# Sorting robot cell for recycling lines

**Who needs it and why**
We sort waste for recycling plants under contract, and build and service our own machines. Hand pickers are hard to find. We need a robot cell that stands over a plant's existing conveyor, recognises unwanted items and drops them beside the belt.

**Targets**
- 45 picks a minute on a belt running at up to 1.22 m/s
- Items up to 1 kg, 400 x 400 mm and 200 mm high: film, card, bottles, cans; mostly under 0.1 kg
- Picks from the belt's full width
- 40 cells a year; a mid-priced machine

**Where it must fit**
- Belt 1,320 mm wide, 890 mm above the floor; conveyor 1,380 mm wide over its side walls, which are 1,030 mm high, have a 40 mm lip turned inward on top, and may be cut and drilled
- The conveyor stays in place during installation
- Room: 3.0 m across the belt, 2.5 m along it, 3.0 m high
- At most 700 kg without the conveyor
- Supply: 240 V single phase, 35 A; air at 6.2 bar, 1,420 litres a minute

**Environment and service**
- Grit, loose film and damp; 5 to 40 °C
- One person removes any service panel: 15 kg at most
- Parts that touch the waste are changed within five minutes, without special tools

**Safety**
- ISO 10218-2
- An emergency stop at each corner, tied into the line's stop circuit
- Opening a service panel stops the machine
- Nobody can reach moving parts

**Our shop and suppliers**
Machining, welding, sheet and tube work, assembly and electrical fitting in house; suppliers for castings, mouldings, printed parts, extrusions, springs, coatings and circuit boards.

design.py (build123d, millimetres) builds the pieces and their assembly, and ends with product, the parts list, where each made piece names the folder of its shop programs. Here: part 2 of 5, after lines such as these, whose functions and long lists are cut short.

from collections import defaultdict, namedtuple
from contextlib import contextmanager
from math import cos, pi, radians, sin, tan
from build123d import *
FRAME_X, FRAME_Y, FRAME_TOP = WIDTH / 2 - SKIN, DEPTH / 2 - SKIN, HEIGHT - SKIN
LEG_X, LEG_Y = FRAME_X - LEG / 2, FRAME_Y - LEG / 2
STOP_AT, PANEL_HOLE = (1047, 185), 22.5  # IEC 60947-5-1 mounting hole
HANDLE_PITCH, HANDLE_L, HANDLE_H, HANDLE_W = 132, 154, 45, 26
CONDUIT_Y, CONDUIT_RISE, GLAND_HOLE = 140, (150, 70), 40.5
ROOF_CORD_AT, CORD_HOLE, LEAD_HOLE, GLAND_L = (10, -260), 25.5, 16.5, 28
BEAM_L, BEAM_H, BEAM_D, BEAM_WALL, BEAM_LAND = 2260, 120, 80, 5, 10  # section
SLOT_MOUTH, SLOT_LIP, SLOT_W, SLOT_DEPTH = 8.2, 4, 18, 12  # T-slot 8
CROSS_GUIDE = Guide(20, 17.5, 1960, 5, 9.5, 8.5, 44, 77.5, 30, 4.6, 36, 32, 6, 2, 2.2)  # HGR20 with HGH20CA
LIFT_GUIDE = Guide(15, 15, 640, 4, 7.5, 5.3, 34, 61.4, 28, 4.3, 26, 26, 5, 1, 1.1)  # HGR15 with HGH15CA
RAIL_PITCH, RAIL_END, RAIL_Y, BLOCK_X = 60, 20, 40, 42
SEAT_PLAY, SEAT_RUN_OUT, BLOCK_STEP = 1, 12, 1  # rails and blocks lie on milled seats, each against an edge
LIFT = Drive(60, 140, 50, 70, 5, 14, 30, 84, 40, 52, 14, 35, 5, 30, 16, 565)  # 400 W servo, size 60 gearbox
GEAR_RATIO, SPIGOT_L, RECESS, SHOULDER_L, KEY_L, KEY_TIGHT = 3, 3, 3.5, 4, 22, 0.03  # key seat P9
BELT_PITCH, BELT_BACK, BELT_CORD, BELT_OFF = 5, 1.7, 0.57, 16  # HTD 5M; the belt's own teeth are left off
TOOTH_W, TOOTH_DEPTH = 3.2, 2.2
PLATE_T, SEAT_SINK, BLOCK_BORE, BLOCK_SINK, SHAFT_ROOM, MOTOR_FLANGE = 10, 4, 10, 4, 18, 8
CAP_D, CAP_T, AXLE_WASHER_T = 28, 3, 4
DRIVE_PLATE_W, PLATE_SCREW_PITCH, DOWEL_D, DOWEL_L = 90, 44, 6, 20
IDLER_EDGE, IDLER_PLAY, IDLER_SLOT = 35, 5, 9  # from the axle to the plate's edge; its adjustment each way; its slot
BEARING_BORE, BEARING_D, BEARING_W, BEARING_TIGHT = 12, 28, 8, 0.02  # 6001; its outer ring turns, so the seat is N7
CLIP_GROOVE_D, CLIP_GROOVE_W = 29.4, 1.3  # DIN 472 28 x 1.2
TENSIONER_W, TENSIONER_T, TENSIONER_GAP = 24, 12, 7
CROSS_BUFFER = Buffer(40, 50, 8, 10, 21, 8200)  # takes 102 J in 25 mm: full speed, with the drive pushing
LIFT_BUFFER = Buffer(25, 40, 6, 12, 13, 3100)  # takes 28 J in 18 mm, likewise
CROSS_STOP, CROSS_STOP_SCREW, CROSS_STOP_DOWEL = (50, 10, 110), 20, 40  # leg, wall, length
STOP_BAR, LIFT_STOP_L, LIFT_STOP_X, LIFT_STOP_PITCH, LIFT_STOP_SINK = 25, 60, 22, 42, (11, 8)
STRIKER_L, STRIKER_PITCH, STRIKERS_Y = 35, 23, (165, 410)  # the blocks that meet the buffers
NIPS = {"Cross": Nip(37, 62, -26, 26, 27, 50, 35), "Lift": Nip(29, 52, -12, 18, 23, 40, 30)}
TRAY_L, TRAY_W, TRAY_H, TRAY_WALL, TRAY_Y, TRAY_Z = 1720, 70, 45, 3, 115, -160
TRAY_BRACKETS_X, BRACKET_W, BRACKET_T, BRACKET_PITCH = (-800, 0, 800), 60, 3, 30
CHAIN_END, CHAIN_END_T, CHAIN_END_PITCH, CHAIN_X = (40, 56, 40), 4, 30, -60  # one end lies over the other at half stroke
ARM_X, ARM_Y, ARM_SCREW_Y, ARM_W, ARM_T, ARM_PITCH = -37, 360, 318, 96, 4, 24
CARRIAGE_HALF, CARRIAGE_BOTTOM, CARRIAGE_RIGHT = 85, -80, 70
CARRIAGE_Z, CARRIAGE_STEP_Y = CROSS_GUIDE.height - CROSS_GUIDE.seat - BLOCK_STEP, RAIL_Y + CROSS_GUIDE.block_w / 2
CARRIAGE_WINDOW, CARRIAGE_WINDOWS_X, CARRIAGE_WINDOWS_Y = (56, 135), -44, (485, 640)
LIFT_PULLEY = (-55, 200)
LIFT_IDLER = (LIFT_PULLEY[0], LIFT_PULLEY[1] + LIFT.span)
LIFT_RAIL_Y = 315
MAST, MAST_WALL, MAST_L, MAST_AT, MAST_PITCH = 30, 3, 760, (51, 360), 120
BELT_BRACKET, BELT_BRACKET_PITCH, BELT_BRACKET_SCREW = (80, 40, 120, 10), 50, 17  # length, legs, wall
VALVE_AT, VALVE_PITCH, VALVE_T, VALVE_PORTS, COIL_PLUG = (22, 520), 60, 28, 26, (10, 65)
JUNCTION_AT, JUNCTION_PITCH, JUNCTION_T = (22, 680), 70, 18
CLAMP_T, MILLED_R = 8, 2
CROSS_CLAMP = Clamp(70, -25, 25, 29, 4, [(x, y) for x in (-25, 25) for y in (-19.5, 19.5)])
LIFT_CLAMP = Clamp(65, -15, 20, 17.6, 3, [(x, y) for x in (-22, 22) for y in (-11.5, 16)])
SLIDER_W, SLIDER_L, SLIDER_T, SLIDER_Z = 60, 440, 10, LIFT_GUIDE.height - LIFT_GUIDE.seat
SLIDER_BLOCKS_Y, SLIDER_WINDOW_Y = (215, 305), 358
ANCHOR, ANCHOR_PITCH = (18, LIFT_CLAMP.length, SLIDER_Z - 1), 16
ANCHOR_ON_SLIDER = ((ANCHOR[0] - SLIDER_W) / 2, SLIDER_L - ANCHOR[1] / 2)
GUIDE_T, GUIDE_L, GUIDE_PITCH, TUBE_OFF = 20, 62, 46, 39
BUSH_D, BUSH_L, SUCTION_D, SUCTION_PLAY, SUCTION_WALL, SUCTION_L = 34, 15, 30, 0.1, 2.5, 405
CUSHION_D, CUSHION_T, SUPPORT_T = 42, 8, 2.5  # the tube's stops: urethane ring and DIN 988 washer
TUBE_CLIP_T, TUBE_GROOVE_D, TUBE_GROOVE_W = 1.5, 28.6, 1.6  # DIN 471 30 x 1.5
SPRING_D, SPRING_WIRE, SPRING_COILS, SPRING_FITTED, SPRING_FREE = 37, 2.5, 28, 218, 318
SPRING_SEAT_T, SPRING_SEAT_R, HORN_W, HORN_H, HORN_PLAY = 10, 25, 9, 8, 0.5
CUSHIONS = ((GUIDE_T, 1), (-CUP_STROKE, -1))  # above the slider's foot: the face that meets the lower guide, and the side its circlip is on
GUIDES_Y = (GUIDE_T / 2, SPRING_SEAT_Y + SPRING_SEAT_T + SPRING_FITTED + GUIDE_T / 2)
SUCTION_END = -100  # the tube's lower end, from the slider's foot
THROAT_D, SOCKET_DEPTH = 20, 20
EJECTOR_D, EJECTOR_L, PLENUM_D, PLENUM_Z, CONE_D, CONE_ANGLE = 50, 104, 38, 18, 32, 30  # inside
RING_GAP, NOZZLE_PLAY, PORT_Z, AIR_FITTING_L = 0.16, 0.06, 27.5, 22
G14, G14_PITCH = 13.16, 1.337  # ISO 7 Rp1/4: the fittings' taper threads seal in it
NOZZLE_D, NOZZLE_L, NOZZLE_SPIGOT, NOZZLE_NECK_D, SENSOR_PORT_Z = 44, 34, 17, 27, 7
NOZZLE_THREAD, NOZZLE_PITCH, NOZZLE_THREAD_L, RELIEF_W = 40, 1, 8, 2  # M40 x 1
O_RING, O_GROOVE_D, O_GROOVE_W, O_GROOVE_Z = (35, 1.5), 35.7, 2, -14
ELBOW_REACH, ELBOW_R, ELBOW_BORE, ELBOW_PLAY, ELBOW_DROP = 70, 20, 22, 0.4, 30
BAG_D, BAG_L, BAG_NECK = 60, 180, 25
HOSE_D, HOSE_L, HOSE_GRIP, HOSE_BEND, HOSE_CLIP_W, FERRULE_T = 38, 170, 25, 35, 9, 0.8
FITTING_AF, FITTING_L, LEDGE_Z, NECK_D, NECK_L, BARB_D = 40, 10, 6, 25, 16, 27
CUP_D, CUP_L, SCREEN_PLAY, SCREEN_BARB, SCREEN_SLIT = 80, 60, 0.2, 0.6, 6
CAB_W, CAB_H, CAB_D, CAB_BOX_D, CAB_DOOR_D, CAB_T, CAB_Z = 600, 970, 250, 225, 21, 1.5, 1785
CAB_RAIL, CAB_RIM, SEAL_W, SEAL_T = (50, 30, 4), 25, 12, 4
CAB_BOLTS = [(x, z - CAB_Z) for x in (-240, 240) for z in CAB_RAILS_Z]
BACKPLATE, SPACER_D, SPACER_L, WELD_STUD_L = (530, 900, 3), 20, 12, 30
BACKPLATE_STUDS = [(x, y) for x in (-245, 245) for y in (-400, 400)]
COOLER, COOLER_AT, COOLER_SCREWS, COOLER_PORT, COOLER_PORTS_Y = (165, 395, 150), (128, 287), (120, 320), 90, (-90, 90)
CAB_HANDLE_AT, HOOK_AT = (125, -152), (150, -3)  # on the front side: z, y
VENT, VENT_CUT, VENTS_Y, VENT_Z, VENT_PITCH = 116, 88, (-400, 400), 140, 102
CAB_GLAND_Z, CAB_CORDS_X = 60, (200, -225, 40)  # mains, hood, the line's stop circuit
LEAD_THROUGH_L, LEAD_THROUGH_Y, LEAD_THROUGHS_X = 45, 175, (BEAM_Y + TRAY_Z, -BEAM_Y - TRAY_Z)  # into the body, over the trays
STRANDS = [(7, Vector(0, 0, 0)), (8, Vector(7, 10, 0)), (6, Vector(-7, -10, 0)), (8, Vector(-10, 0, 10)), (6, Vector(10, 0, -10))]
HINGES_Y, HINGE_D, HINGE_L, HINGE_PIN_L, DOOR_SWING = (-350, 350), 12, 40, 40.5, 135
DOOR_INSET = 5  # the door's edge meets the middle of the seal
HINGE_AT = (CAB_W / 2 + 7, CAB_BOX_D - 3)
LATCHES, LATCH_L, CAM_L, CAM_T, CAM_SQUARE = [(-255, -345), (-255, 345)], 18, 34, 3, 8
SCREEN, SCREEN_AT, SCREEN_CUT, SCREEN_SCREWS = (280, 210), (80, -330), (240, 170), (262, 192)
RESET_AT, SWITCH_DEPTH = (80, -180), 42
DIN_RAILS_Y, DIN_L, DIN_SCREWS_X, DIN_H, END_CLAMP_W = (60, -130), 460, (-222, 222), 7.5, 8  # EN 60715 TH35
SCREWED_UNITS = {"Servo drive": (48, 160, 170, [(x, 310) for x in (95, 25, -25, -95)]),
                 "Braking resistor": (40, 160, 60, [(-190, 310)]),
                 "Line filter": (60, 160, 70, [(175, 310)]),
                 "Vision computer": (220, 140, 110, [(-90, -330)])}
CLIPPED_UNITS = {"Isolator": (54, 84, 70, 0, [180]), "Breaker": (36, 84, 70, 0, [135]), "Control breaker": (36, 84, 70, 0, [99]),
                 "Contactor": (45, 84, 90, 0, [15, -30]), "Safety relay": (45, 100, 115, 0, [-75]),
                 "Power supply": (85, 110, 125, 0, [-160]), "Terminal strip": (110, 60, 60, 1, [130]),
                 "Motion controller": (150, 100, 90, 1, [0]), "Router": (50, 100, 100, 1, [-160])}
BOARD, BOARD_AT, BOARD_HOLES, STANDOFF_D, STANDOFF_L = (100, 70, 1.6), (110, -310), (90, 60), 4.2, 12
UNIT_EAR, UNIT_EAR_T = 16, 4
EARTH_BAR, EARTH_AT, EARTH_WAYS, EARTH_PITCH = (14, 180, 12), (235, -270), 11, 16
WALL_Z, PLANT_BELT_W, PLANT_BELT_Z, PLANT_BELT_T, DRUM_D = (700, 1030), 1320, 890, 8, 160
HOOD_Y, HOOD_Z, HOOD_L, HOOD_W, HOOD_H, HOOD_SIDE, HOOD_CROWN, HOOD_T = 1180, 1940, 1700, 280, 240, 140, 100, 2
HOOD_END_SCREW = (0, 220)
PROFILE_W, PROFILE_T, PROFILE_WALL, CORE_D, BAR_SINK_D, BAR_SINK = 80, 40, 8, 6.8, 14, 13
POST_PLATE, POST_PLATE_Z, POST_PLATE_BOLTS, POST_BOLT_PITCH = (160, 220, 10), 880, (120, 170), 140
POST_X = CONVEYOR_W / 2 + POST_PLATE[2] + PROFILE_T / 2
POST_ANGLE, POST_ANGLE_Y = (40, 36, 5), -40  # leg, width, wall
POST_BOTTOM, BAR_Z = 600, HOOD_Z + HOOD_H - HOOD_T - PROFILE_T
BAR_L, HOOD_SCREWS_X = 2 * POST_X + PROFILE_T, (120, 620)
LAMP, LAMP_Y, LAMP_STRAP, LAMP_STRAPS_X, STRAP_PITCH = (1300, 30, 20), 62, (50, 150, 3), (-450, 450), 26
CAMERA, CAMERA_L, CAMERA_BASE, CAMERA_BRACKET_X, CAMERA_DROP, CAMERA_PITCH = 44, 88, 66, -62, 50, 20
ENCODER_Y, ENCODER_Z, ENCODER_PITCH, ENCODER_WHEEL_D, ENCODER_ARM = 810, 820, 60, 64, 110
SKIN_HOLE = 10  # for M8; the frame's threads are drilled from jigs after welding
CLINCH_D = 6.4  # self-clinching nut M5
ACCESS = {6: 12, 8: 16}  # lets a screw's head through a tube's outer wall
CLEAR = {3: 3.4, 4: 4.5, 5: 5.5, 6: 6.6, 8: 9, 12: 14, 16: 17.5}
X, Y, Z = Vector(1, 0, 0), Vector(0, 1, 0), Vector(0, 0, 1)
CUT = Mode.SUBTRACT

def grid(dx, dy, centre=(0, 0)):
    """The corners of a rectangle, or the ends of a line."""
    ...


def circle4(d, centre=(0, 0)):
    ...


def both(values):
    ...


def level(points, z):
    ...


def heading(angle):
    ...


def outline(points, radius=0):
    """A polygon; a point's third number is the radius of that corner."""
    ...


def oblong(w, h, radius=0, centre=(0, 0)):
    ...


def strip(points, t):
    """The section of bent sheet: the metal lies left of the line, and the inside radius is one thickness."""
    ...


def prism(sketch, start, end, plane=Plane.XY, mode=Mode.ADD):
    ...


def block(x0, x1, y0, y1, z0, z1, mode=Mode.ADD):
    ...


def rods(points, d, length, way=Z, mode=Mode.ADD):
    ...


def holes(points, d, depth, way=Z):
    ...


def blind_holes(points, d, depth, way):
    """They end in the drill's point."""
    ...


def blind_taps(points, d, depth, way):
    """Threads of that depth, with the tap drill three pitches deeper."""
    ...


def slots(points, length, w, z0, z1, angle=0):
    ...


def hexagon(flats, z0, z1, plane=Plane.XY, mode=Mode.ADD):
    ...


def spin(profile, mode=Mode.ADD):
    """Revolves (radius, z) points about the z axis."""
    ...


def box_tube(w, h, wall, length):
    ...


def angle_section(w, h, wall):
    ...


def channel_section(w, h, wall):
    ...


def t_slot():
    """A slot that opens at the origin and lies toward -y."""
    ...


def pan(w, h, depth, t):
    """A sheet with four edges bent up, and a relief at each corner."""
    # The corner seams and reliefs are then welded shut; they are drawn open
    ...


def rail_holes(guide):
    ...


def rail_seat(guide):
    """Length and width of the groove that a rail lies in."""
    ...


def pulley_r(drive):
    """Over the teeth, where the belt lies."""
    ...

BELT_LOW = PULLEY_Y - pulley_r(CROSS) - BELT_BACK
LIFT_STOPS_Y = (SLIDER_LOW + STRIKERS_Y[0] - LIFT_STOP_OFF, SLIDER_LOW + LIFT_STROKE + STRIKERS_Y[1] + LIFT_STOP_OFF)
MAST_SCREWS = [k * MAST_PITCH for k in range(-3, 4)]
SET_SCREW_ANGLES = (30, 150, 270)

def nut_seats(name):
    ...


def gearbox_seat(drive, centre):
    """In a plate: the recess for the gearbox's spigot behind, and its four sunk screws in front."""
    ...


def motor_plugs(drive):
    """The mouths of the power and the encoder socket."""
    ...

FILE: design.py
def motor_case(drive):
    """Stator, flange and encoder cap; the flange's face is z = 0."""
    with BuildPart() as case:
        prism(oblong(drive.size, drive.size), 32 - drive.motor_l, -MOTOR_FLANGE)
        prism(oblong(drive.size - 4, drive.size - 4), -drive.motor_l, 32 - drive.motor_l)
        prism(Rot(0, 0, 45) * oblong(drive.size - 3, drive.size - 3), -drive.motor_l, 0, mode=Mode.INTERSECT)
        prism(oblong(drive.size, drive.size, 4), -MOTOR_FLANGE, 0)
        rods([(0, 0)], drive.pilot - 0.04, SPIGOT_L)
        rods(motor_plugs(drive), 18, 20, -Y)
        holes(circle4(drive.circle), CLEAR[drive.screw], MOTOR_FLANGE, -Z)
        holes([(0, 0, SPIGOT_L)], drive.shaft + 0.06, drive.motor_l - 12, -Z)
        holes([(0, 0, -15.9)], drive.size / 2 + 1, 50.2, -Z)
    return case.part


def motor_rotor(drive):
    with BuildPart() as rotor:
        rods([(0, 0, drive.shaft_l)], drive.shaft, drive.shaft_l + drive.motor_l - 18, -Z)
        chamfer(rotor.edges().group_by(Axis.Z)[-1], 0.5)
        rods([(0, 0, -16)], drive.size / 2, 50, -Z)
    return rotor.part


def gearbox_case(drive):
    """Ring gear housing and motor adapter; the output flange is z = 0."""
    with BuildPart() as case:
        rods([(0, 0)], drive.size - 1, drive.box_l, -Z)
        prism(oblong(drive.size, drive.size, 4), -drive.box_l, drive.shaft_l - 5 - drive.box_l)
        rods([(0, 0)], drive.spigot - 0.04, SPIGOT_L)
        chamfer(case.edges().group_by(Axis.Z)[-1], 0.5)
        holes([(0, 0, -drive.box_l)], drive.pilot, RECESS)
        holes([(0, 0, SPIGOT_L)], drive.out + 5.06, 30, -Z)
        holes([(0, 0, -15.9)], drive.spigot, 14.2, -Z)
        holes([(0, 0, -30)], drive.shaft + 12.06, drive.box_l, -Z)
        holes(circle4(drive.box_circle), drive.screw, 12, -Z)
        holes(level(circle4(drive.circle), -drive.box_l), drive.screw, 15)
    return case.part


def key_outline(drive, tight=0):
    """DIN 6885 form A, seen from above its seat."""
    with BuildSketch() as key:
        with Locations((0, drive.out_l - 3 - KEY_L / 2)):
            SlotOverall(KEY_L, drive.key - tight, rotation=90)
    return key.sketch


def gearbox_output(drive):
    """Planet carrier and keyed shaft."""
    r = drive.out / 2
    with BuildPart() as output:
        spin([(0, -30), (drive.spigot / 2 - 1, -30), (drive.spigot / 2 - 1, -16), (r + 2.5, -16), (r + 2.5, SHOULDER_L), (r, SHOULDER_L),
              (r, drive.out_l - 0.5), (r - 0.5, drive.out_l), (0, drive.out_l)])
        prism(key_outline(drive, KEY_TIGHT), r - 0.6 * drive.key, r, Plane.YZ, CUT)
        holes([(0, 0, drive.out_l)], drive.screw, 15, -Z)
    return output.part


def gearbox_input(drive):
    """Sun gear with the slit hub that clamps the motor's shaft."""
    with BuildPart() as hub:
        rods([(0, 0, -30.5)], drive.shaft + 12, drive.box_l - 36, -Z)
        holes([(0, 0, -drive.box_l)], drive.shaft, drive.shaft_l + 1)
        block(0, drive.shaft, -0.5, 0.5, -drive.box_l, 22 - drive.box_l, CUT)
    return hub.part


def shaft_key(drive):
    with BuildPart() as key:
        prism(key_outline(drive), drive.out / 2 - 0.6 * drive.key, drive.out / 2 + 0.4 * drive.key, Plane.YZ)
    return key.part


def toothed_rim(drive):
    with BuildSketch() as rim:
        Circle(pulley_r(drive))
        with PolarLocations(pulley_r(drive) - TOOTH_DEPTH + TOOTH_W / 2, drive.teeth):
            Circle(TOOTH_W / 2, mode=CUT)
    return rim.sketch


def timing_pulley(drive):
    """Flanged HTD pulley; z as on its gearbox."""
    r, end = pulley_r(drive), drive.out_l + 1
    z0, z1 = (PLATE_T + BELT_OFF + s for s in both([drive.belt_w / 2 + 0.5]))
    with BuildPart() as pulley:
        prism(toothed_rim(drive), z0, z1)
        rods([(0, 0, z0)], 2 * r + 7, end - z1, -Z)
        rods([(0, 0, z1)], 2 * r + 7, end - z1)
        rods([(0, 0, SHOULDER_L)], drive.out + 14, z0 - SHOULDER_L)
        holes([(0, 0)], drive.out + 0.02, end)
        block(0, drive.out / 2 + 0.4 * drive.key + 0.3, -drive.key / 2, drive.key / 2, 0, end, CUT)
    return pulley.part


def timing_belt(drive):
    """From the pulley at the origin along x to the idler."""
    with BuildPart() as belt:
        with BuildSketch():
            with Locations((drive.span / 2, 0)):
                SlotCenterToCenter(drive.span, 2 * (pulley_r(drive) + BELT_BACK))
                SlotCenterToCenter(drive.span, 2 * pulley_r(drive), mode=CUT)
        extrude(amount=drive.belt_w / 2, both=True)
    return belt.part


def nip_screws(kind):
    nip = NIPS[kind]
    return [(nip.screw_x, nip.y0 + 7), (nip.screw_x, nip.y1 - 7)]


def nip_guard(kind):
    """Fills the belt's loop up to a wheel at the origin, against fingers and film; slots let it follow an idler."""
    nip = NIPS[kind]
    start = 0.8 * nip.r
    with BuildPart() as guard:
        prism(outline([(start, nip.y0, 0), (nip.length, nip.y0), (nip.length, nip.y1), (start, nip.y1, 0)], 3), 0, nip.height)
        holes([(0, 0)], 2 * nip.r, nip.height)
        slots(nip_screws(kind), CLEAR[4] + 2 * IDLER_PLAY, CLEAR[4], 0, nip.height)
    return guard.part


def make_cross_nip_guard():
    return nip_guard("Cross")


def make_lift_nip_guard():
    return nip_guard("Lift")


def make_shaft_cap():
    with BuildPart() as cap:
        rods([(0, 0)], CAP_D, CAP_T)
        holes([(0, 0)], 6.4, CAP_T)
    return cap.part


def timing_idler(drive):
    """Flanged HTD idler with a seat for two bearings; z = 0 is the belt's middle."""
    groove, half = drive.belt_w / 2 + 0.5, drive.belt_w / 2 + 3
    with BuildPart() as roller:
        prism(toothed_rim(drive), -groove, groove)
        for side in (-1, 1):
            rods([(0, 0, side * groove)], 2 * pulley_r(drive) + 6, half - groove, Z * side)
        with Locations((0, 0, half)):
            CounterSinkHole((BEARING_D - BEARING_TIGHT) / 2, BEARING_D / 2 + 0.5, half + BEARING_W, 90)
        holes([(0, 0, -half)], BEARING_D - 4, half)
        holes([(0, 0, BEARING_W)], CLIP_GROOVE_D, CLIP_GROOVE_W)
    return roller.part


def axle_profile():
    """The journal ends short of the bearings, so that the bolt clamps their inner rings."""
    r, seat, end = BEARING_BORE / 2 - 0.005, BELT_OFF - BEARING_W, BELT_OFF + BEARING_W - 0.3
    return [(r - 0.5, end), (r, end - 0.5), (r, seat), (8, seat), (8, seat - 1.5), (11, seat - 1.5), (11, 0)], [(4.2, end), (4.2, 0)]


def make_idler_axle():
    outside, inside = axle_profile()
    with BuildPart() as axle:
        spin(outside + inside[::-1])
    return axle.part


def make_tensioner():
    """The axle bolt's nut behind the plate; its lip carries the jack screw past the plate's edge."""
    lip = IDLER_EDGE + TENSIONER_GAP
    with BuildPart() as tensioner:
        prism(oblong(lip + 2 * TENSIONER_T, TENSIONER_W, MILLED_R, (lip / 2, 0)), -TENSIONER_T, PLATE_T + 1)
        block(-TENSIONER_T, lip, -TENSIONER_W, TENSIONER_W, 0, PLATE_T + 1, CUT)
        holes([(0, 0)], 8, TENSIONER_T, -Z)
        holes([(lip, 0, PLATE_T / 2)], 6, TENSIONER_T, X)
    return tensioner.part


def make_cross_stop():
    """Its foot lies along x; the buffer stands on the other leg, toward -x. Two dowels take the blow."""
    leg, wall, length = CROSS_STOP
    with BuildPart() as angle:
        prism(angle_section(leg, leg, wall), -length / 2, length / 2)
        holes([(CROSS_STOP_SCREW, 0, z) for z in both([RAIL_Y])], CLEAR[8], wall, Y)
        holes([(CROSS_STOP_DOWEL, 0, z) for z in both([RAIL_Y])], DOWEL_D, wall, Y)
        holes([(0, CROSS_BUFFER.height, 0)], CROSS_BUFFER.stud, wall, X)
    return angle.part


def make_lift_stop():
    """The slider passes over it; the buffer stands toward -x. Two dowels take the blow."""
    with BuildPart() as bar:
        prism(oblong(STOP_BAR, LIFT_STOP_L, MILLED_R), 0, STOP_BAR)
        with Locations(*level(grid(0, LIFT_STOP_PITCH), STOP_BAR)):
            CounterBoreHole(CLEAR[6] / 2, LIFT_STOP_SINK[0] / 2, LIFT_STOP_SINK[1], STOP_BAR)
        holes(grid(0, LIFT_STOP_PITCH / 2), DOWEL_D, STOP_BAR)
        holes([(-STOP_BAR / 2, 0, LIFT_BUFFER.height)], LIFT_BUFFER.stud, STOP_BAR, X)
    return bar.part


def make_striker():
    """Behind carriage and slider, it gives a buffer a full face to press on."""
    with BuildPart() as bar:
        prism(oblong(STOP_BAR, STRIKER_L), -STOP_BAR, 0)
        holes(grid(0, STRIKER_PITCH), 5, STOP_BAR, -Z)
        holes([(0, 0)], DOWEL_D, STOP_BAR, -Z)
    return bar.part


def buffer(size):
    with BuildPart() as pad:
        spin([(0, -size.stud_l), (size.stud / 2, -size.stud_l), (size.stud / 2, 0), (size.d / 2, 0),
              (size.d / 2, size.length, size.d / 6), (0, size.length)])
    return pad.part


def make_tray():
    with BuildPart() as tray:
        prism(channel_section(TRAY_W, TRAY_H, TRAY_WALL), -TRAY_L / 2, TRAY_L / 2, Plane.YZ)
        holes([p for x in TRAY_BRACKETS_X for p in grid(BRACKET_PITCH, 0, (x, 0))], CLEAR[5], TRAY_WALL)
        holes(grid(0, CHAIN_END_PITCH, (CHAIN_X, 0)), CLEAR[5], TRAY_WALL)
    return tray.part


def make_tray_bracket():
    """Its leg lies on the beam's back, which is z = 0; it leans out past the belt clamp."""
    shelf = TRAY_Z + BEAM_D
    with BuildPart() as bracket:
        prism(strip([(0, 2 - BEAM_H / 2), (0, 25), (shelf + 30, TRAY_Y), (shelf - 30, TRAY_Y)], BRACKET_T), -BRACKET_W / 2, BRACKET_W / 2, Plane.ZY)
        holes(grid(BRACKET_PITCH, 0, (0, -RAIL_Y)), CLEAR[6], BRACKET_T, -Z)
        holes([(x, TRAY_Y, shelf) for x in both([BRACKET_PITCH / 2])], CLINCH_D, BRACKET_T, -Y)
    return bracket.part


def make_chain_end():
    """End bracket of the energy chain."""
    length, w, h = CHAIN_END
    with BuildPart() as end:
        prism(outline([(-length / 2, 0), (length / 2, 0), (length / 2, h, 15), (-length / 2, h, 15)]), -w / 2, w / 2, Plane.XZ)
        block(-length, length, 5 - w / 2, w / 2 - 5, CHAIN_END_T, h, CUT)
        holes(grid(0, CHAIN_END_PITCH), CLEAR[5], CHAIN_END_T)
    return end.part


# ================================================================ picker: carriage and lift
CROSS_BLOCKS = grid(2 * BLOCK_X, 2 * RAIL_Y)
CROSS_BLOCK_SCREWS = [p for c in CROSS_BLOCKS for p in grid(CROSS_GUIDE.along, CROSS_GUIDE.across, c)]
LIFT_BLOCK_SCREWS = [p for y in SLIDER_BLOCKS_Y for p in grid(LIFT_GUIDE.across, LIFT_GUIDE.along, (0, y))]
BELT_BRACKET_SCREWS = grid(BELT_BRACKET_PITCH, 0, (0, BELT_LOW + BELT_BRACKET_SCREW))
ARM_SCREWS = grid(ARM_PITCH, 0, (ARM_X, ARM_SCREW_Y))
CROSS_STRIKERS, LIFT_STRIKERS = grid(2 * CARRIAGE_HALF - STOP_BAR, 0), [(LIFT_STOP_X, y) for y in STRIKERS_Y]
LIFT_STOP_DOWELS = [p for y in LIFT_STOPS_Y for p in grid(LIFT_STOP_PITCH / 2, 0, (LIFT_STOP_X, y))]
CARRIAGE_DOWELS = CROSS_STRIKERS + LIFT_STOP_DOWELS
LIFT_SEAT = (SEAT_PLAY / 2, LIFT_RAIL_Y)


def striker_screws(places):
    return [p for centre in places for p in grid(0, STRIKER_PITCH, centre)]


def carriage_blank():
    top = LIFT_IDLER[1] + IDLER_EDGE
    with BuildPart() as plate:
        prism(outline([(-CARRIAGE_HALF, CARRIAGE_BOTTOM), (CARRIAGE_HALF, CARRIAGE_BOTTOM), (CARRIAGE_HALF, -CARRIAGE_BOTTOM),
                       (CARRIAGE_RIGHT, 110), (CARRIAGE_RIGHT, top - 50), (20, top), (-CARRIAGE_HALF, top)], 8), 0, PLATE_T)
        for y in CARRIAGE_WINDOWS_Y:
            prism(oblong(*CARRIAGE_WINDOW, 15, (CARRIAGE_WINDOWS_X, y)), 0, PLATE_T, mode=CUT)
        slots([LIFT_IDLER], IDLER_SLOT + 2 * IDLER_PLAY, IDLER_SLOT, 0, PLATE_T, 90)
    return plate.part


def make_carriage_plate():
    with BuildPart() as plate:
        add(carriage_blank())
        gearbox_seat(LIFT, LIFT_PULLEY)
        block(-CARRIAGE_HALF, CARRIAGE_HALF, CARRIAGE_BOTTOM, CARRIAGE_STEP_Y, 0, BLOCK_STEP, CUT)
        slots([LIFT_SEAT], *rail_seat(LIFT_GUIDE), PLATE_T - LIFT_GUIDE.seat, PLATE_T, 90)
        with Locations(*level(CROSS_BLOCK_SCREWS, PLATE_T)):
            CounterBoreHole(CLEAR[5] / 2, BLOCK_BORE / 2, BLOCK_SINK, PLATE_T)
        holes([(0, LIFT_RAIL_Y + y) for y in rail_holes(LIFT_GUIDE)], 4, PLATE_T)
        holes(grid(0, VALVE_PITCH, VALVE_AT) + grid(0, JUNCTION_PITCH, JUNCTION_AT), 4, PLATE_T)
        holes([(MAST_AT[0], MAST_AT[1] + y) for y in MAST_SCREWS] + ARM_SCREWS, 5, PLATE_T)
        for y in LIFT_STOPS_Y:
            holes(grid(LIFT_STOP_PITCH, 0, (LIFT_STOP_X, y)), 6, PLATE_T)
        holes(CARRIAGE_DOWELS, DOWEL_D, PLATE_T)
        holes(striker_screws(CROSS_STRIKERS), CLEAR[5], PLATE_T)
        holes(BELT_BRACKET_SCREWS, 6, PLATE_T)
        for wheel, side in ((LIFT_PULLEY, 1), (LIFT_IDLER, -1)):
            holes([(wheel[0] - y, wheel[1] + side * x) for x, y in nip_screws("Lift")], 4, PLATE_T)
    return plate.part


def make_mast():
    with BuildPart() as mast:
        prism(channel_section(MAST, MAST, MAST_WALL), -MAST_L / 2, MAST_L / 2, Plane.YZ)
        holes([(x, 0) for x in MAST_SCREWS], CLEAR[5], MAST_WALL)
    return mast.part


def make_belt_bracket():
    """Its long leg reaches along x from the carriage, over the beam and under the belt."""
    length, short, long, wall = BELT_BRACKET
    with BuildPart() as bracket:
        prism(angle_section(long, short, wall), -length / 2, length / 2)
        holes([(0, wall + BELT_BRACKET_SCREW, z) for z in both([BELT_BRACKET_PITCH / 2])], CLEAR[6], wall, X)
        holes([(CARRIAGE_Z + BEAM_D - BELT_OFF + y, 0, x) for x, y in CROSS_CLAMP.screws], 4, wall, Y)
    return bracket.part


def belt_clamp(clamp):
    """Pockets take the belt's teeth; the two heels land beside the belt, at z = 0."""
    with BuildPart() as plate:
        prism(oblong(clamp.length, clamp.y1 - clamp.y0, MILLED_R, (0, (clamp.y0 + clamp.y1) / 2)), -CLAMP_T, 0)
        block(-clamp.length, clamp.length, -clamp.channel / 2, clamp.channel / 2, -BELT_BACK, 0, CUT)
        slots(clamp_pockets(clamp), clamp.channel - 0.4, TOOTH_W, -BELT_BACK - TOOTH_DEPTH, 0, 90)
        holes(clamp.screws, CLEAR[clamp.screw], CLAMP_T, -Z)
    return plate.part


def clamp_pockets(clamp):
    count = clamp.length // BELT_PITCH - 1
    return [((k - (count - 1) / 2) * BELT_PITCH, 0) for k in range(count)]


def make_cross_belt_clamp():
    return belt_clamp(CROSS_CLAMP)


def make_lift_belt_clamp():
    return belt_clamp(LIFT_CLAMP)


def make_chain_arm():
    """Its leg lies on the carriage's back, which is z = 0; y = 0 is the top of its shelf."""
    chain = TRAY_Z - CARRIAGE_Z
    with BuildPart() as arm:
        prism(strip([(0, ARM_SCREW_Y - ARM_Y - 18), (0, 0), (chain - 30, 0)], ARM_T), -ARM_W / 2, ARM_W / 2, Plane.ZY)
        edge = CHAIN_X + CHAIN_END[0] / 2 - ARM_X  # the shelf is cut back where the chain rolls down
        prism(outline([(edge, chain - 30), (edge, chain + 35, 10), (ARM_W / 2, -40), (ARM_W / 2, chain - 30)]), 0, ARM_T, Plane.XZ, CUT)
        holes(grid(ARM_PITCH, 0, (0, ARM_SCREW_Y - ARM_Y)), CLEAR[5], ARM_T, -Z)
        holes([(CHAIN_X - ARM_X, 0, chain + z) for z in both([CHAIN_END_PITCH / 2])], CLEAR[5], ARM_T, -Y)
    return arm.part


def make_valve():
    """5/3 solenoid valve: two outlets toward +x, the inlet toward +z, a coil at each end."""
    with BuildPart() as valve:
        prism(oblong(44, 90, 2), 0, VALVE_T)
        prism(oblong(32, 170, 3), 2, VALVE_T - 2)
        rods([(22, y, VALVE_T / 2) for y in both([VALVE_PORTS / 2])], 18, 16, X)
        rods([(0, 0, VALVE_T)], 20, 16)
        rods([(-COIL_PLUG[0], y, VALVE_T - 2) for y in both([COIL_PLUG[1]])], 10, 8)
        holes(grid(0, VALVE_PITCH), CLEAR[4], VALVE_T)
    return valve.part


def make_junction_box():
    """M12 distributor for the valve's coils and the two pressure sensors."""
    with BuildPart() as box:
        prism(oblong(30, JUNCTION_PITCH + 14, 4), 0, JUNCTION_T)
        rods([(0, y, JUNCTION_T) for y in (-20, 0, 20)], 12, 8)
        rods([(15, y, JUNCTION_T / 2) for y in (-10, 10)], 12, 8, X)
        holes(grid(0, JUNCTION_PITCH), CLEAR[4], JUNCTION_T)
    return box.part


def make_slider_plate():
    with BuildPart() as plate:
        prism(oblong(SLIDER_W, SLIDER_L, 2, (0, SLIDER_L / 2)), 0, SLIDER_T)
        holes([(0, SLIDER_WINDOW_Y)], 32, SLIDER_T)
        holes(striker_screws(LIFT_STRIKERS), CLEAR[5], SLIDER_T)
        holes([*LIFT_STRIKERS, *((0, y) for y in GUIDES_Y)], DOWEL_D, SLIDER_T)
        holes(LIFT_BLOCK_SCREWS + grid(0, ANCHOR_PITCH, ANCHOR_ON_SLIDER), CLEAR[4], SLIDER_T)
        holes([p for y in GUIDES_Y for p in grid(GUIDE_PITCH, 0, (0, y))], 5, SLIDER_T)
        blind_taps([(-SLIDER_W / 2, ANCHOR_ON_SLIDER[1] + x, SLIDER_T / 2) for x, y in LIFT_CLAMP.screws if y > 0], 3, 10, X)
    return plate.part


def make_belt_anchor():
    """Hangs behind the slider; the belt's back lies on its -x side."""
    w, length, h = ANCHOR
    with BuildPart() as anchor:
        prism(oblong(w, length, MILLED_R), -h, 0)
        blind_taps(grid(0, ANCHOR_PITCH), 4, 12, -Z)
        holes([(-w / 2, x, BELT_OFF - SLIDER_Z + y) for x, y in LIFT_CLAMP.screws if y < 0], 3, w, X)
    return anchor.part


# ================================================================ picker: suction head
def make_tube_guide():
    """The tube runs along z; the slider lies against -y."""
    with BuildPart() as guide:
        prism(oblong(SLIDER_W, GUIDE_L, MILLED_R, (0, GUIDE_L / 2 - TUBE_OFF)), 0, GUIDE_T)
        with Locations((0, 0, GUIDE_T)):
            CounterSinkHole(BUSH_D / 2, BUSH_D / 2 + 0.5, BUSH_L, 90)
        holes([(0, 0)], SUCTION_D + 1, GUIDE_T)
        holes([(x, -TUBE_OFF, GUIDE_T / 2) for x in both([GUIDE_PITCH / 2])], CLEAR[5], GUIDE_L, Y)
        blind_holes([(0, -TUBE_OFF, GUIDE_T / 2)], DOWEL_D, 12, Y)
    return guide.part


def sleeve(bore, d, length):
    with BuildPart() as ring:
        rods([(0, 0)], d, length)
        holes([(0, 0)], bore, length)
    return ring.part


def tube_grooves():
    """Where each circlip's groove begins, from the tube's lower end."""
    return [y + side * (CUSHION_T + SUPPORT_T + TUBE_GROOVE_W / 2) - TUBE_GROOVE_W / 2 - SUCTION_END for y, side in CUSHIONS]


def make_suction_tube():
    with BuildPart() as tube:
        rods([(0, 0)], SUCTION_D - SUCTION_PLAY, SUCTION_L)
        chamfer(tube.edges().filter_by(GeomType.CIRCLE), 1)
        holes([(0, 0)], SUCTION_D - 2 * SUCTION_WALL, SUCTION_L)
        for z in tube_grooves():
            spin([(TUBE_GROOVE_D / 2, z), (SUCTION_D, z), (SUCTION_D, z + TUBE_GROOVE_W), (TUBE_GROOVE_D / 2, z + TUBE_GROOVE_W)], CUT)
    return tube.part


def spring_seat_outline():
    w, tip = SLIDER_W / 2, HORN_PLAY - TUBE_OFF
    half = [(w - HORN_W, tip + HORN_H, 4), (w - HORN_W, tip, 3), (w, tip, 3), (w, SPRING_SEAT_R, 20)]
    return outline(half + [(-x, y, r) for x, y, r in half[::-1]])


def make_spring_seat():
    """Its two horns run along the slider and keep the tube from turning."""
    with BuildPart() as seat:
        prism(spring_seat_outline(), 0, SPRING_SEAT_T)
        holes([(0, 0)], SUCTION_D, SPRING_SEAT_T)
        holes([(0, 0, SPRING_SEAT_T / 2)], 5, SPRING_SEAT_R, Y)
    return seat.part


def make_cup_spring():
    # A coil spring of 0.35 N/mm, 35 N as fitted, which keeps the head seated up to 37 m/s2; drawn as the room that it takes
    return sleeve(SPRING_D - 2 * SPRING_WIRE, SPRING_D, SPRING_FITTED)


def make_tube_circlip():
    with BuildPart() as clip:
        rods([(0, 0)], 35, TUBE_CLIP_T)
        block(0, 19.5, -6, 6, 0, TUBE_CLIP_T)
        holes([(0, 0)], TUBE_GROOVE_D, TUBE_CLIP_T)
        holes(grid(0, 7, (17, 0)), 2, TUBE_CLIP_T)
        block(0, SUCTION_D, -1, 1, 0, TUBE_CLIP_T, CUT)
    return clip.part


def cone_z(r):
    """How far from the ejector's middle its cone has that radius."""
    return PLENUM_Z - (CONE_D / 2 - r) / tan(radians(CONE_ANGLE))


def ejector_bore():
    """One half, from behind the thread's relief to the throat."""
    start, r = EJECTOR_L / 2 - NOZZLE_THREAD_L - RELIEF_W, PLENUM_D / 2
    return [(r + 0.4, start), (r, start - 1), (r, PLENUM_Z), (CONE_D / 2, PLENUM_Z), (THROAT_D / 2, cone_z(THROAT_D / 2))]


def make_ejector_body():
    end, r = EJECTOR_L / 2, NOZZLE_THREAD / 2
    relief = [(r, end - NOZZLE_THREAD_L), (r + 0.2, end - NOZZLE_THREAD_L), (r + 0.2, end - NOZZLE_THREAD_L - RELIEF_W)]
    half = [(EJECTOR_D / 2, end - 1), (EJECTOR_D / 2 - 1, end), (r, end), *relief, *ejector_bore()]
    with BuildPart() as body:
        spin(half + [(r, -z) for r, z in half[::-1]])
        holes([(-EJECTOR_D / 2, 0, z) for z in both([PORT_Z])], G14, 10, X)
    return body.part


def nozzle_profile():
    """The nose from its tip to the shoulder at z = 0, the head from its end back, and the socket from its mouth in."""
    tip, neck, spigot, head = THROAT_D / 2 + 0.6, NOZZLE_NECK_D / 2, (PLENUM_D - NOZZLE_PLAY) / 2, NOZZLE_D / 2
    lift, thread, bore = RING_GAP / sin(radians(CONE_ANGLE)) - EJECTOR_L / 2, NOZZLE_THREAD / 2, SUCTION_D / 2
    nose = [(tip, cone_z(tip) + lift), (neck, cone_z(neck) + lift), (neck, -NOZZLE_SPIGOT), (spigot - 0.4, -NOZZLE_SPIGOT), (spigot, 1 - NOZZLE_SPIGOT),
            (spigot, -NOZZLE_THREAD_L), (thread - 0.6, -NOZZLE_THREAD_L), (thread, 0.6 - NOZZLE_THREAD_L), (thread, 0), (head, 0)]
    socket = [(bore + 0.5, NOZZLE_L), (bore, NOZZLE_L - 0.5), (bore, NOZZLE_L - SOCKET_DEPTH), (THROAT_D / 2, NOZZLE_L - SOCKET_DEPTH)]
    return nose, [(head - 1, NOZZLE_L), (head, NOZZLE_L - 1)], socket


# The O-ring's groove and the thread's relief: diameter, start, end.
NOZZLE_GROOVES = [(O_GROOVE_D, O_GROOVE_Z - O_GROOVE_W / 2, O_GROOVE_Z + O_GROOVE_W / 2), (NOZZLE_THREAD - 1.6 * NOZZLE_PITCH, -RELIEF_W, 0)]

def make_ring_nozzle():
    """Its nose leaves a ring gap in the body's cone; the jet from that gap drags air along the bore. It unscrews for cleaning.
    The sensor's port is drilled with the nozzle screwed home, in line with the body's air ports; it is then marked for that end."""
    nose, head, socket = nozzle_profile()
    with BuildPart() as nozzle:
        spin([*nose, *head[::-1], *socket, (THROAT_D / 2, nose[0][1])])
        for d, start, end in NOZZLE_GROOVES:
            spin([(d / 2, start), (NOZZLE_D, start), (NOZZLE_D, end), (d / 2, end)], CUT)
        for angle in SET_SCREW_ANGLES:
            holes([(0, 0, NOZZLE_L - SOCKET_DEPTH / 2)], 5, NOZZLE_D, heading(angle))
        holes([(0, 0, SENSOR_PORT_Z)], 5, NOZZLE_D, -X)
    return nozzle.part


def make_o_ring():
    with BuildPart() as ring:
        Torus(sum(O_RING) / 2, O_RING[1] / 2)
    return ring.part


def make_exhaust_elbow():
    """Turns the ejector's jet down into the filter bag; the nozzle's mouth is z = 0."""
    with BuildPart() as elbow:
        with BuildLine(Plane.XZ) as way:
            FilletPolyline((0, -SOCKET_DEPTH), (0, ELBOW_R), (ELBOW_REACH, ELBOW_R), (ELBOW_REACH, -ELBOW_DROP), radius=ELBOW_R)
        with BuildSketch(Plane.XY.offset(-SOCKET_DEPTH)):
            Circle((SUCTION_D - ELBOW_PLAY) / 2)
            Circle(ELBOW_BORE / 2, mode=CUT)
        sweep(path=way.line)
    return elbow.part


def make_filter_bag():
    """Keeps the grit and damps the jet's noise; its mouth is z = 0."""
    r, neck, bore, shoulder = BAG_D / 2, HOSE_D / 2, SUCTION_D / 2 - ELBOW_PLAY, -BAG_NECK - 15
    with BuildPart() as bag:
        spin([(neck, 0), (neck, -BAG_NECK), (r, shoulder, 10), (r, -BAG_L, 20), (0, -BAG_L),
              (0, 4 - BAG_L), (r - 4, 4 - BAG_L, 16), (r - 4, shoulder - 1, 6), (bore, -BAG_NECK - 1), (bore, 0)])
    return bag.part


def make_hose_clip():
    """Worm-drive clip, drawn tight; its housing lies toward +x."""
    r, half = HOSE_D / 2 - 0.4, HOSE_CLIP_W / 2
    with BuildPart() as clip:
        rods([(0, 0, -half)], 2 * r + 1.6, HOSE_CLIP_W)
        rods([(r + 4, -9, 0)], 8, 18, Y)
        hexagon(7, 9, 14, Plane((r + 4, 0, 0), z_dir=-Y))
        holes([(0, 0, -half)], 2 * r, HOSE_CLIP_W)
    return clip.part


def make_ferrule():
    """As crimped; smooth, so that film doesn't catch."""
    with BuildPart() as ferrule:
        rods([(0, 0)], HOSE_D + FERRULE_T, HOSE_GRIP - 3)
        holes([(0, 0, FERRULE_T)], HOSE_D - FERRULE_T, HOSE_GRIP)
        holes([(0, 0)], SUCTION_D, FERRULE_T)
    return ferrule.part


def neck_profile():
    """From the tip of the barb to the hexagon."""
    return [(NECK_D / 2 - 0.5, -NECK_L), (BARB_D / 2, 3 - NECK_L), (BARB_D / 2, 5 - NECK_L), (NECK_D / 2, 5 - NECK_L), (NECK_D / 2, 0)]


def spigot_profile():
    """The hose's spigot from its end: the outside down to the hexagon, and the bore down to the ledge for the screen."""
    r, end = SUCTION_D / 2, FITTING_L + HOSE_GRIP
    return [(r - 1, end), (r, end - 1), (r, FITTING_L)], [(r - SUCTION_WALL, end), (r - SUCTION_WALL, LEDGE_Z), (THROAT_D / 2, LEDGE_Z)]


def make_cup_fitting():
    outside, inside = spigot_profile()
    with BuildPart() as fitting:
        hexagon(FITTING_AF, 0, FITTING_L)
        holes([(0, 0)], NECK_D, FITTING_L)
        spin([*neck_profile(), (SUCTION_D / 2, 0), *outside[::-1], *inside, (THROAT_D / 2, -NECK_L)])
    return fitting.part


def make_cup():
    """Bellows cup; its collar lies over the fitting's barb."""
    folds = [(17, -NECK_L), (33, -26), (24, -33), (36, -41), (27, -48), (CUP_D / 2, -CUP_L)]
    with BuildPart() as cup:
        spin([(17, 0), *folds, *[(r - 2.5, z) for r, z in folds[::-1]], *neck_profile()])
    return cup.part


def make_cup_screen():
    """A perforated thimble, open by 1.3 times the throat's area; its four legs snap over the fitting's ledge.
    The barbs' backs slope at 45 degrees, so that it pulls out by hand."""
    r, floor = THROAT_D / 2, NECK_L + LEDGE_Z
    skirt, barb, top = r - SCREEN_PLAY, r + SCREEN_BARB, floor + 3.5
    with BuildPart() as screen:
        spin([(0, -12), (r + 3, -12), (r + 3, 0), (skirt, 0), (skirt, floor), (barb, floor + barb - skirt), (barb, floor + 1.3), (r - 0.4, top),
              (r - 1.5, top), (r - 1.5, -2), (r + 1, -3), (r + 1, -10), (0, -10)])
        for angle in (0, 90):
            prism(Rot(0, 0, angle) * oblong(2 * THROAT_D, SCREEN_SLIT), 9, top, mode=CUT)
        for angle in range(0, 360, 45):
            holes([(0, 0, -6.3)], 6, THROAT_D, heading(angle))
        holes([(0, 0, -12), *[tuple(heading(a) * 7.4 - Z * 12) for a in range(0, 360, 60)]], 6, 2)
    return screen.part


def make_air_fitting():
    """Push-in fitting, R1/4 for 10 mm tube."""
    with BuildPart() as fitting:
        rods([(0, 0, -6)], G14, 6)
        hexagon(17, 0, 8)
        rods([(0, 0, 8)], 16, AIR_FITTING_L - 8)
        holes([(0, 0, -6)], 8, AIR_FITTING_L + 6)
    return fitting.part


def make_pressure_sensor():
    with BuildPart() as sensor:
        rods([(0, 0, -5)], 5, 5)
        hexagon(10, 0, 6)
        rods([(0, 0, 6)], 9, AIR_FITTING_L - 6)
    return sensor.part


# ================================================================ cabinet
def make_cabinet_rail():
    w, h, wall = CAB_RAIL
    with BuildPart() as rail:
        box_tube(w, h, wall, 2 * FRAME_Y)
        holes([(0, h / 2, FRAME_Y + x) for x in both([LEG_Y])], CLEAR[8], h, -Y)
        holes([(0, h / 2, FRAME_Y + x) for x in both([LEG_Y])], ACCESS[8], wall, -Y)
        nut_seats("Cabinet rail")
    return rail.part


def make_cabinet_box():
    front, rear = Plane.ZY.offset(-CAB_W / 2), Plane.ZY.offset(CAB_W / 2 - CAB_T)
    with BuildPart() as box:
        pan(CAB_W, CAB_H, CAB_BOX_D, CAB_T)
        holes(CAB_BOLTS, CLEAR[8], CAB_T)
        for y in COOLER_PORTS_Y:
            prism(oblong(COOLER_PORT, COOLER_PORT, 5, (COOLER_AT[0], COOLER_AT[1] + y)), 0, CAB_T, front, CUT)
        holes([(CAB_W / 2, y, z) for z, y in grid(*COOLER_SCREWS, COOLER_AT) + grid(HANDLE_PITCH, 0, CAB_HANDLE_AT)], CLEAR[6], CAB_T, -X)
        for vent in VENTS_Y:
            prism(oblong(VENT_CUT, VENT_CUT, 5, (VENT_Z, vent)), 0, CAB_T, rear, CUT)
            holes([(-CAB_W / 2, y, z) for z, y in grid(VENT_PITCH, 0, (VENT_Z, vent))], CLEAR[4], CAB_T, X)
        holes([(-CONDUIT_Y, CAB_H / 2, CAB_GLAND_Z)], GLAND_HOLE, CAB_T, -Y)
        holes([(x, LEAD_THROUGH_Y) for x in LEAD_THROUGHS_X], GLAND_HOLE, CAB_T)
        holes([(x, -CAB_H / 2, CAB_GLAND_Z) for x in CAB_CORDS_X], CORD_HOLE, CAB_T, Y)
    return box.part


def make_cabinet_rim():
    with BuildPart() as rim:
        prism(oblong(CAB_W, CAB_H, 3), 0, CAB_T)
        prism(oblong(CAB_W - 2 * CAB_RIM, CAB_H - 2 * CAB_RIM, 5), 0, CAB_T, mode=CUT)
    return rim.part


def make_cabinet_door():
    """Its outer face is z = 0; it is turned over about x when it is hung."""
    x, y = SCREEN_AT
    with BuildPart() as door:
        pan(CAB_W - 2 * DOOR_INSET, CAB_H - 2 * DOOR_INSET, CAB_DOOR_D, CAB_T)
        prism(oblong(*SCREEN_CUT, 3, (x, -y)), 0, CAB_T, mode=CUT)
        holes(grid(*SCREEN_SCREWS, (x, -y)), CLEAR[4], CAB_T)
        holes([*LATCHES, (RESET_AT[0], -RESET_AT[1])], PANEL_HOLE, CAB_T)
    return door.part


def make_cabinet_seal():
    """Self-adhesive foam strip on the rim; the door's edge sinks into it."""
    with BuildPart() as seal:
        prism(oblong(CAB_W, CAB_H, 3), 0, SEAL_T)
        prism(oblong(CAB_W - 2 * SEAL_W, CAB_H - 2 * SEAL_W, 3), 0, SEAL_T, mode=CUT)
    return seal.part


def unit_screws(name):
    _, h, _, places = SCREWED_UNITS[name]
    return [p for centre in places for p in grid(0, h + UNIT_EAR, centre)]


DIN_SCREWS = [(x, y) for x in DIN_SCREWS_X for y in DIN_RAILS_Y]
EARTH_SCREWS = grid(0, EARTH_BAR[1] + UNIT_EAR, EARTH_AT)
BACKPLATE_NUTS = [*(p for name in SCREWED_UNITS for p in unit_screws(name)), *DIN_SCREWS, *EARTH_SCREWS]


def make_backplate():
    with BuildPart() as plate:
        prism(oblong(*BACKPLATE[:2], 8), 0, BACKPLATE[2])
        holes(BACKPLATE_STUDS, SKIN_HOLE, BACKPLATE[2])
        holes(BACKPLATE_NUTS, CLINCH_D, BACKPLATE[2])
        holes([(x, LEAD_THROUGH_Y) for x in LEAD_THROUGHS_X], 56, BACKPLATE[2])
        holes(grid(*BOARD_HOLES, BOARD_AT), STANDOFF_D, BACKPLATE[2])
    return plate.part


def make_spacer():
    return sleeve(CLEAR[8], SPACER_D, SPACER_L)


def make_earth_bar():
    w, length, h = EARTH_BAR
    with BuildPart() as bar:
        prism(oblong(w, length), 0, h)
        prism(oblong(w, length + 2 * UNIT_EAR, 3), 0, UNIT_EAR_T)
        with Locations((0, 0, h)):
            with GridLocations(0, EARTH_PITCH, 1, EARTH_WAYS):
                Cylinder(2.2, 12, mode=CUT)
        holes(grid(0, length + UNIT_EAR), CLEAR[5], UNIT_EAR_T)
    return bar.part


def make_din_rail():
    half = [(13.5, 0), (13.5, DIN_H - 1), (17.5, DIN_H - 1), (17.5, DIN_H), (12.5, DIN_H), (12.5, 1)]
    with BuildPart() as rail:
        prism(outline(half + [(-x, y) for x, y in half[::-1]]), -DIN_L / 2, DIN_L / 2, Plane.YZ)
        holes([(x, 0) for x in DIN_SCREWS_X], CLEAR[5], 1)
    return rail.part


def screwed_unit(name):
    """A finned case with a terminal block and a fixing ear at each end."""
    w, h, d, _ = SCREWED_UNITS[name]
    with BuildPart() as unit:
        prism(oblong(w, h, 2), 0, d)
        prism(oblong(w - 8, h + 2 * UNIT_EAR, 3), 0, UNIT_EAR_T)
        with Locations((0, 0, d)):
            with GridLocations(10, 0, w // 10 - 1, 1):
                Box(4, h - 50, 10, mode=CUT)
            with GridLocations(0, h - 24, 1, 2):
                Box(w - 14, 12, 12)
        holes(grid(0, h + UNIT_EAR), CLEAR[5], UNIT_EAR_T)
    return unit.part


RAIL_FOOT = [(17.5, 0), (17.5, -1), (17, -1), (18, -4)]


def make_end_clamp():
    half = [*RAIL_FOOT, (24, -4), (24, 14), (12, 32)]
    with BuildPart() as clamp:
        prism(outline(half + [(-x, y) for x, y in half[::-1]]), -END_CLAMP_W / 2, END_CLAMP_W / 2, Plane.YZ)
        holes([(0, 0, 32)], 5, 12, -Z)
    return clamp.part


def clipped_unit(name):
    """A rail-mounted case with stepped terminals; its spring foot hooks under the rail, whose top is z = 0."""
    w, h, d, _, _ = CLIPPED_UNITS[name]
    half = [*RAIL_FOOT, (h / 2, -4), (h / 2, d - 16), (h / 4, d - 16), (h / 4, d)]
    with BuildPart() as unit:
        prism(outline(half + [(-x, y) for x, y in half[::-1]]), -w / 2, w / 2, Plane.YZ)
        with Locations((0, 0, d - 16)):
            with GridLocations(16, 0.75 * h, w // 17, 2):
                Cylinder(3, 8, mode=CUT)
    return unit.part


def make_valve_board():
    with BuildPart() as board:
        prism(oblong(*BOARD[:2]), 0, BOARD[2])
        holes(grid(*BOARD_HOLES), 3.2, BOARD[2])
    return board.part


def make_cooler():
    """Enclosure air conditioner: display and two grilles in front, louvres on the side toward the body."""
    w, h, d = COOLER
    with BuildPart() as cooler:
        prism(oblong(w, h, 4), 0, d)
        for y in (-135, -57):
            prism(oblong(70, 70, 14, (0, y)), d - 3, d, mode=CUT)
            with Locations((0, y, d - 3)):
                with GridLocations(0, 8, 1, 7):
                    Box(52, 4, 10, mode=CUT)
        prism(oblong(90, 80, 4, (0, 148)), d, d + 2)
        prism(oblong(44, 20, 2, (0, 168)), d, d + 2, mode=CUT)
        with Locations((w / 2, -85, d / 2)):
            with GridLocations(0, 12, 1, 15):
                Box(10, 6, d - 40, mode=CUT)
        holes([(0, y) for y in COOLER_PORTS_Y], COOLER_PORT - 6, 20)
        holes(grid(*COOLER_SCREWS), 6, 14)
    return cooler.part


def make_vent():
    """Louvred filter grille."""
    with BuildPart() as vent:
        prism(oblong(VENT, VENT, 6), 0, 12)
        chamfer(vent.edges().group_by(Axis.Z)[-1], 2)
        with GridLocations(0, 9.5, 1, 9):
            Box(VENT_CUT - 4, 5, 40, rotation=(20, 0, 0), mode=CUT)
        holes(grid(VENT_PITCH, 0), 4, 10)
    return vent.part


def make_vent_blank():
    """The cooler needs an airtight box: this plate, bedded in sealant, shuts a grille from inside."""
    with BuildPart() as blank:
        prism(oblong(VENT, VENT, 6), 0, CAB_T)
        holes(grid(VENT_PITCH, 0), CLEAR[4], CAB_T)
    return blank.part


def make_touch_screen():
    with BuildPart() as screen:
        prism(oblong(*SCREEN, 6), 0, 10)
        prism(oblong(SCREEN[0] - 36, SCREEN[1] - 36), 9, 10, mode=CUT)
        prism(oblong(SCREEN_CUT[0] - 2, SCREEN_CUT[1] - 2, 3), -34, 0)
        holes(grid(*SCREEN_SCREWS), 4, 8)
    return screen.part


def make_screen_glass():
    with BuildPart() as glass:
        prism(oblong(SCREEN[0] - 36, SCREEN[1] - 36), 9, 10)
    return glass.part


def hinge_half(side):
    """Weld-on hinge about z: the box's half (-1) carries the pin, the door's (+1) the socket."""
    reach = HINGE_AT[0] - CAB_W / 2
    edge = -reach - DOOR_INSET
    flag = [(0, 0), (-5, -10), (edge, -10), (edge, -20), (edge + 4, -20), (3, -4)] if side > 0 else [(0, 0), (-reach, 1), (-reach, 11), (3 - reach, 11), (3, 4)]
    with BuildPart() as half:
        rods([(0, 0)], HINGE_D, HINGE_L, Z * side)
        prism(outline(flag), *sorted((side, side * HINGE_L)))
        if side < 0:
            rods([(0, 0)], 6.9, HINGE_PIN_L)
            holes([(0, 0, HINGE_PIN_L)], 4, 10, -Z)
        else:
            holes([(0, 0)], 7, HINGE_L)
    return half.part


def make_latch_housing():
    with BuildPart() as housing:
        spin([(7, -LATCH_L), (11, -LATCH_L), (11, 0), (14, 0), (13, 5), (9, 5), (9, 0), (7, 0)])
    return housing.part


def make_latch_insert():
    grip = CAB_D - CAB_BOX_D
    with BuildPart() as insert:
        spin([(0, -grip), (9, -grip), (9, -LATCH_L), (6.95, -LATCH_L), (6.95, 0), (8.9, 0), (8.9, 5), (0, 5)])
        prism(oblong(CAM_SQUARE, CAM_SQUARE), 0.3 - grip - CAM_T, -grip)
        block(-9, 9, -1, 1, 2, 5, CUT)
        holes([(0, 0, -grip - CAM_T)], 6, 14)
    return insert.part


def make_latch_cam():
    with BuildPart() as cam:
        prism(oblong(CAM_L + 10, 18, 6, (5 - CAM_L / 2, 0)), -CAM_T, 0)
        top = cam.faces().sort_by(Axis.Z)[-1]
        chamfer(top.edges(), 4.5, 2, reference=top)
        prism(oblong(CAM_SQUARE + 0.1, CAM_SQUARE + 0.1), -CAM_T, 0, mode=CUT)
    return cam.part


def gland(thread, bore):
    """Its thread points to -z."""
    with BuildPart() as fitting:
        rods([(0, 0, -12)], thread, 12)
        hexagon(thread + 6, 0, 7)
        rods([(0, 0, 7)], thread + 3, GLAND_L - 7)
        fillet(fitting.edges().group_by(Axis.Z)[-1], 3)
        holes([(0, 0, -12)], bore, GLAND_L + 12)
    return fitting.part


def make_lead_through():
    """A long gland from the cabinet's back into the body; its split insert seals round each lead of a picker."""
    with BuildPart() as bush:
        rods([(0, 0)], 40, LEAD_THROUGH_L, -Z)
        chamfer(bush.edges().group_by(Axis.Z)[0], 1)
        hexagon(46, 0, 7)
        rods([(0, 0, 7)], 43, GLAND_L - 7)
        fillet(bush.edges().group_by(Axis.Z)[-1], 3)
        holes([(0, 0)], 33, LEAD_THROUGH_L, -Z)
        for d, place in STRANDS:
            holes([(-place.Y, place.Z)], d, GLAND_L)
    return bush.part


# ================================================================ camera hood
def profile_section():
    """40 x 80 with six slots; the long side lies along y."""
    slot, w, t = t_slot(), PROFILE_W / 2, PROFILE_T / 2
    with BuildSketch() as section:
        RectangleRounded(PROFILE_T, PROFILE_W, 3)
        RectangleRounded(PROFILE_T - 2 * PROFILE_WALL, 14, 2, mode=CUT)
        with Locations(*grid(0, w)):
            Circle(CORE_D / 2, mode=CUT)
        with Locations(Pos(0, w), Pos(0, -w) * Rot(0, 0, 180), *[Pos(x, y) * Rot(0, 0, -90 * x / t) for x, y in grid(PROFILE_T, w)]):
            add(slot, mode=CUT)
    return section.sketch


def make_hood_post():
    length = BAR_Z - POST_BOTTOM
    with BuildPart() as post:
        prism(profile_section(), 0, length)
        holes(level(grid(0, PROFILE_W / 2), length), 8, 28, -Z)
        holes([(-PROFILE_T / 2, 0, POST_PLATE_Z - POST_BOTTOM + z) for z in both([POST_BOLT_PITCH / 2])], CLEAR[8], PROFILE_T, X)
    return post.part


def make_hood_bar():
    """Along x, about its middle."""
    half = PROFILE_T / 2
    with BuildPart() as bar:
        prism(profile_section(), -BAR_L / 2, BAR_L / 2, Plane.ZY)
        with Locations(*level(grid(2 * POST_X, PROFILE_W / 2), half)):
            CounterBoreHole(CLEAR[8] / 2, BAR_SINK_D / 2, BAR_SINK, PROFILE_T)
        holes([(x, 0, half) for x in both(HOOD_SCREWS_X)], 6, PROFILE_WALL, -Z)
        holes([(*p, -half) for x in (*LAMP_STRAPS_X, CAMERA_BRACKET_X) for p in grid(STRAP_PITCH, 0, (x, 0))], 6, PROFILE_WALL)
    return bar.part


def make_post_plate():
    with BuildPart() as plate:
        prism(oblong(*POST_PLATE[:2], 10), 0, POST_PLATE[2])
        holes(grid(*POST_PLATE_BOLTS), 10, POST_PLATE[2])
        holes([*grid(0, POST_BOLT_PITCH), ((PROFILE_W + POST_ANGLE[0]) / -2, POST_ANGLE_Y)], 8, POST_PLATE[2])
    return plate.part


def make_post_angle():
    leg, w, wall = POST_ANGLE
    with BuildPart() as angle:
        prism(angle_section(leg, leg, wall), -w / 2, w / 2)
        holes([(leg / 2, 0, 0)], CLEAR[8], wall, Y)
        holes([(0, leg / 2, 0)], CLEAR[8], wall, X)
    return angle.part


def make_slot_nut():
    """Lies behind a slot's lips; the profile's face is z = 0."""
    half = [(8, -SLOT_LIP), (8, -7), (4, -11)]
    with BuildPart() as body:
        prism(outline(half + [(-x, z) for x, z in half[::-1]]), -11, 11, Plane.XZ)
        holes([(0, 0)], 8, SLOT_DEPTH, -Z)
    return body.part


def hood_outline():
    half = [(HOOD_W / 2, 0), (HOOD_W / 2, HOOD_SIDE), (HOOD_CROWN / 2, HOOD_H)]
    return half + [(-y, z) for y, z in half[::-1]]


def make_hood_half():
    # The hood is longer than the brake: two halves are welded end to end
    length = HOOD_L / 2 - HOOD_T
    with BuildPart() as hood:
        prism(strip(hood_outline(), HOOD_T), 0, length, Plane.YZ)
        holes([(x, 0, HOOD_H) for x in HOOD_SCREWS_X], CLEAR[6], HOOD_T, -Z)
    return hood.part


def make_hood_end():
    with BuildPart() as end:
        prism(outline(hood_outline(), 2 * HOOD_T), 0, HOOD_T)
        holes([HOOD_END_SCREW], CLEAR[5], HOOD_T)
    return end.part


def make_lamp_strap():
    with BuildPart() as strap:
        prism(oblong(*LAMP_STRAP[:2], 5), 0, LAMP_STRAP[2])
        holes(grid(STRAP_PITCH, 0), CLEAR[6], LAMP_STRAP[2])
        holes(grid(0, 2 * LAMP_Y), CLEAR[5], LAMP_STRAP[2])
    return strap.part


def make_lamp():
    length, w, h = LAMP
    with BuildPart() as lamp:
        prism(outline([(-w / 2, 0), (w / 2, 0), (w / 2, h, 8), (-w / 2, h, 8)]), -length / 2, length / 2, Plane.YZ)
        holes([(x, 0) for x in LAMP_STRAPS_X], 5, 9)
    return lamp.part


def make_camera_bracket():
    """Hangs from the bar, which is z = 0; slots set the camera's height."""
    face = -CAMERA_BRACKET_X - CAMERA / 2
    with BuildPart() as bracket:
        prism(strip([(-25, 0), (face, 0), (face, CAMERA_DROP + 22)], BRACKET_T), -22, 22, Plane.XZ)
        holes(grid(STRAP_PITCH, 0), CLEAR[6], BRACKET_T)
        with BuildSketch(Plane.YZ.offset(face)):
            with Locations(*grid(CAMERA_PITCH, 0, (0, CAMERA_DROP))):
                SlotOverall(20, CLEAR[4], rotation=90)
        extrude(amount=-BRACKET_T, mode=CUT)
    return bracket.part


def make_camera():
    """Looks along z through dust windows: a colour lens between a stereo pair, which measures each item's height."""
    with BuildPart() as camera:
        prism(oblong(CAMERA, CAMERA_L, 4), -25, 35)
        holes(level([(0, 0), *grid(0, CAMERA_BASE)], 35), 16, 2, -Z)
        rods([(CAMERA / 2, 0, -10)], 14, 12, X)
        holes([(-CAMERA / 2, y, 0) for y in both([CAMERA_PITCH / 2])], 4, 7, X)
    return camera.part


ENCODER_AXLE = (ENCODER_ARM, ENCODER_Z - (PLANT_BELT_Z - PLANT_BELT_T - DRUM_D + ENCODER_WHEEL_D / 2))  # y points down
ENCODER_GLAND = (20, ENCODER_AXLE[1])
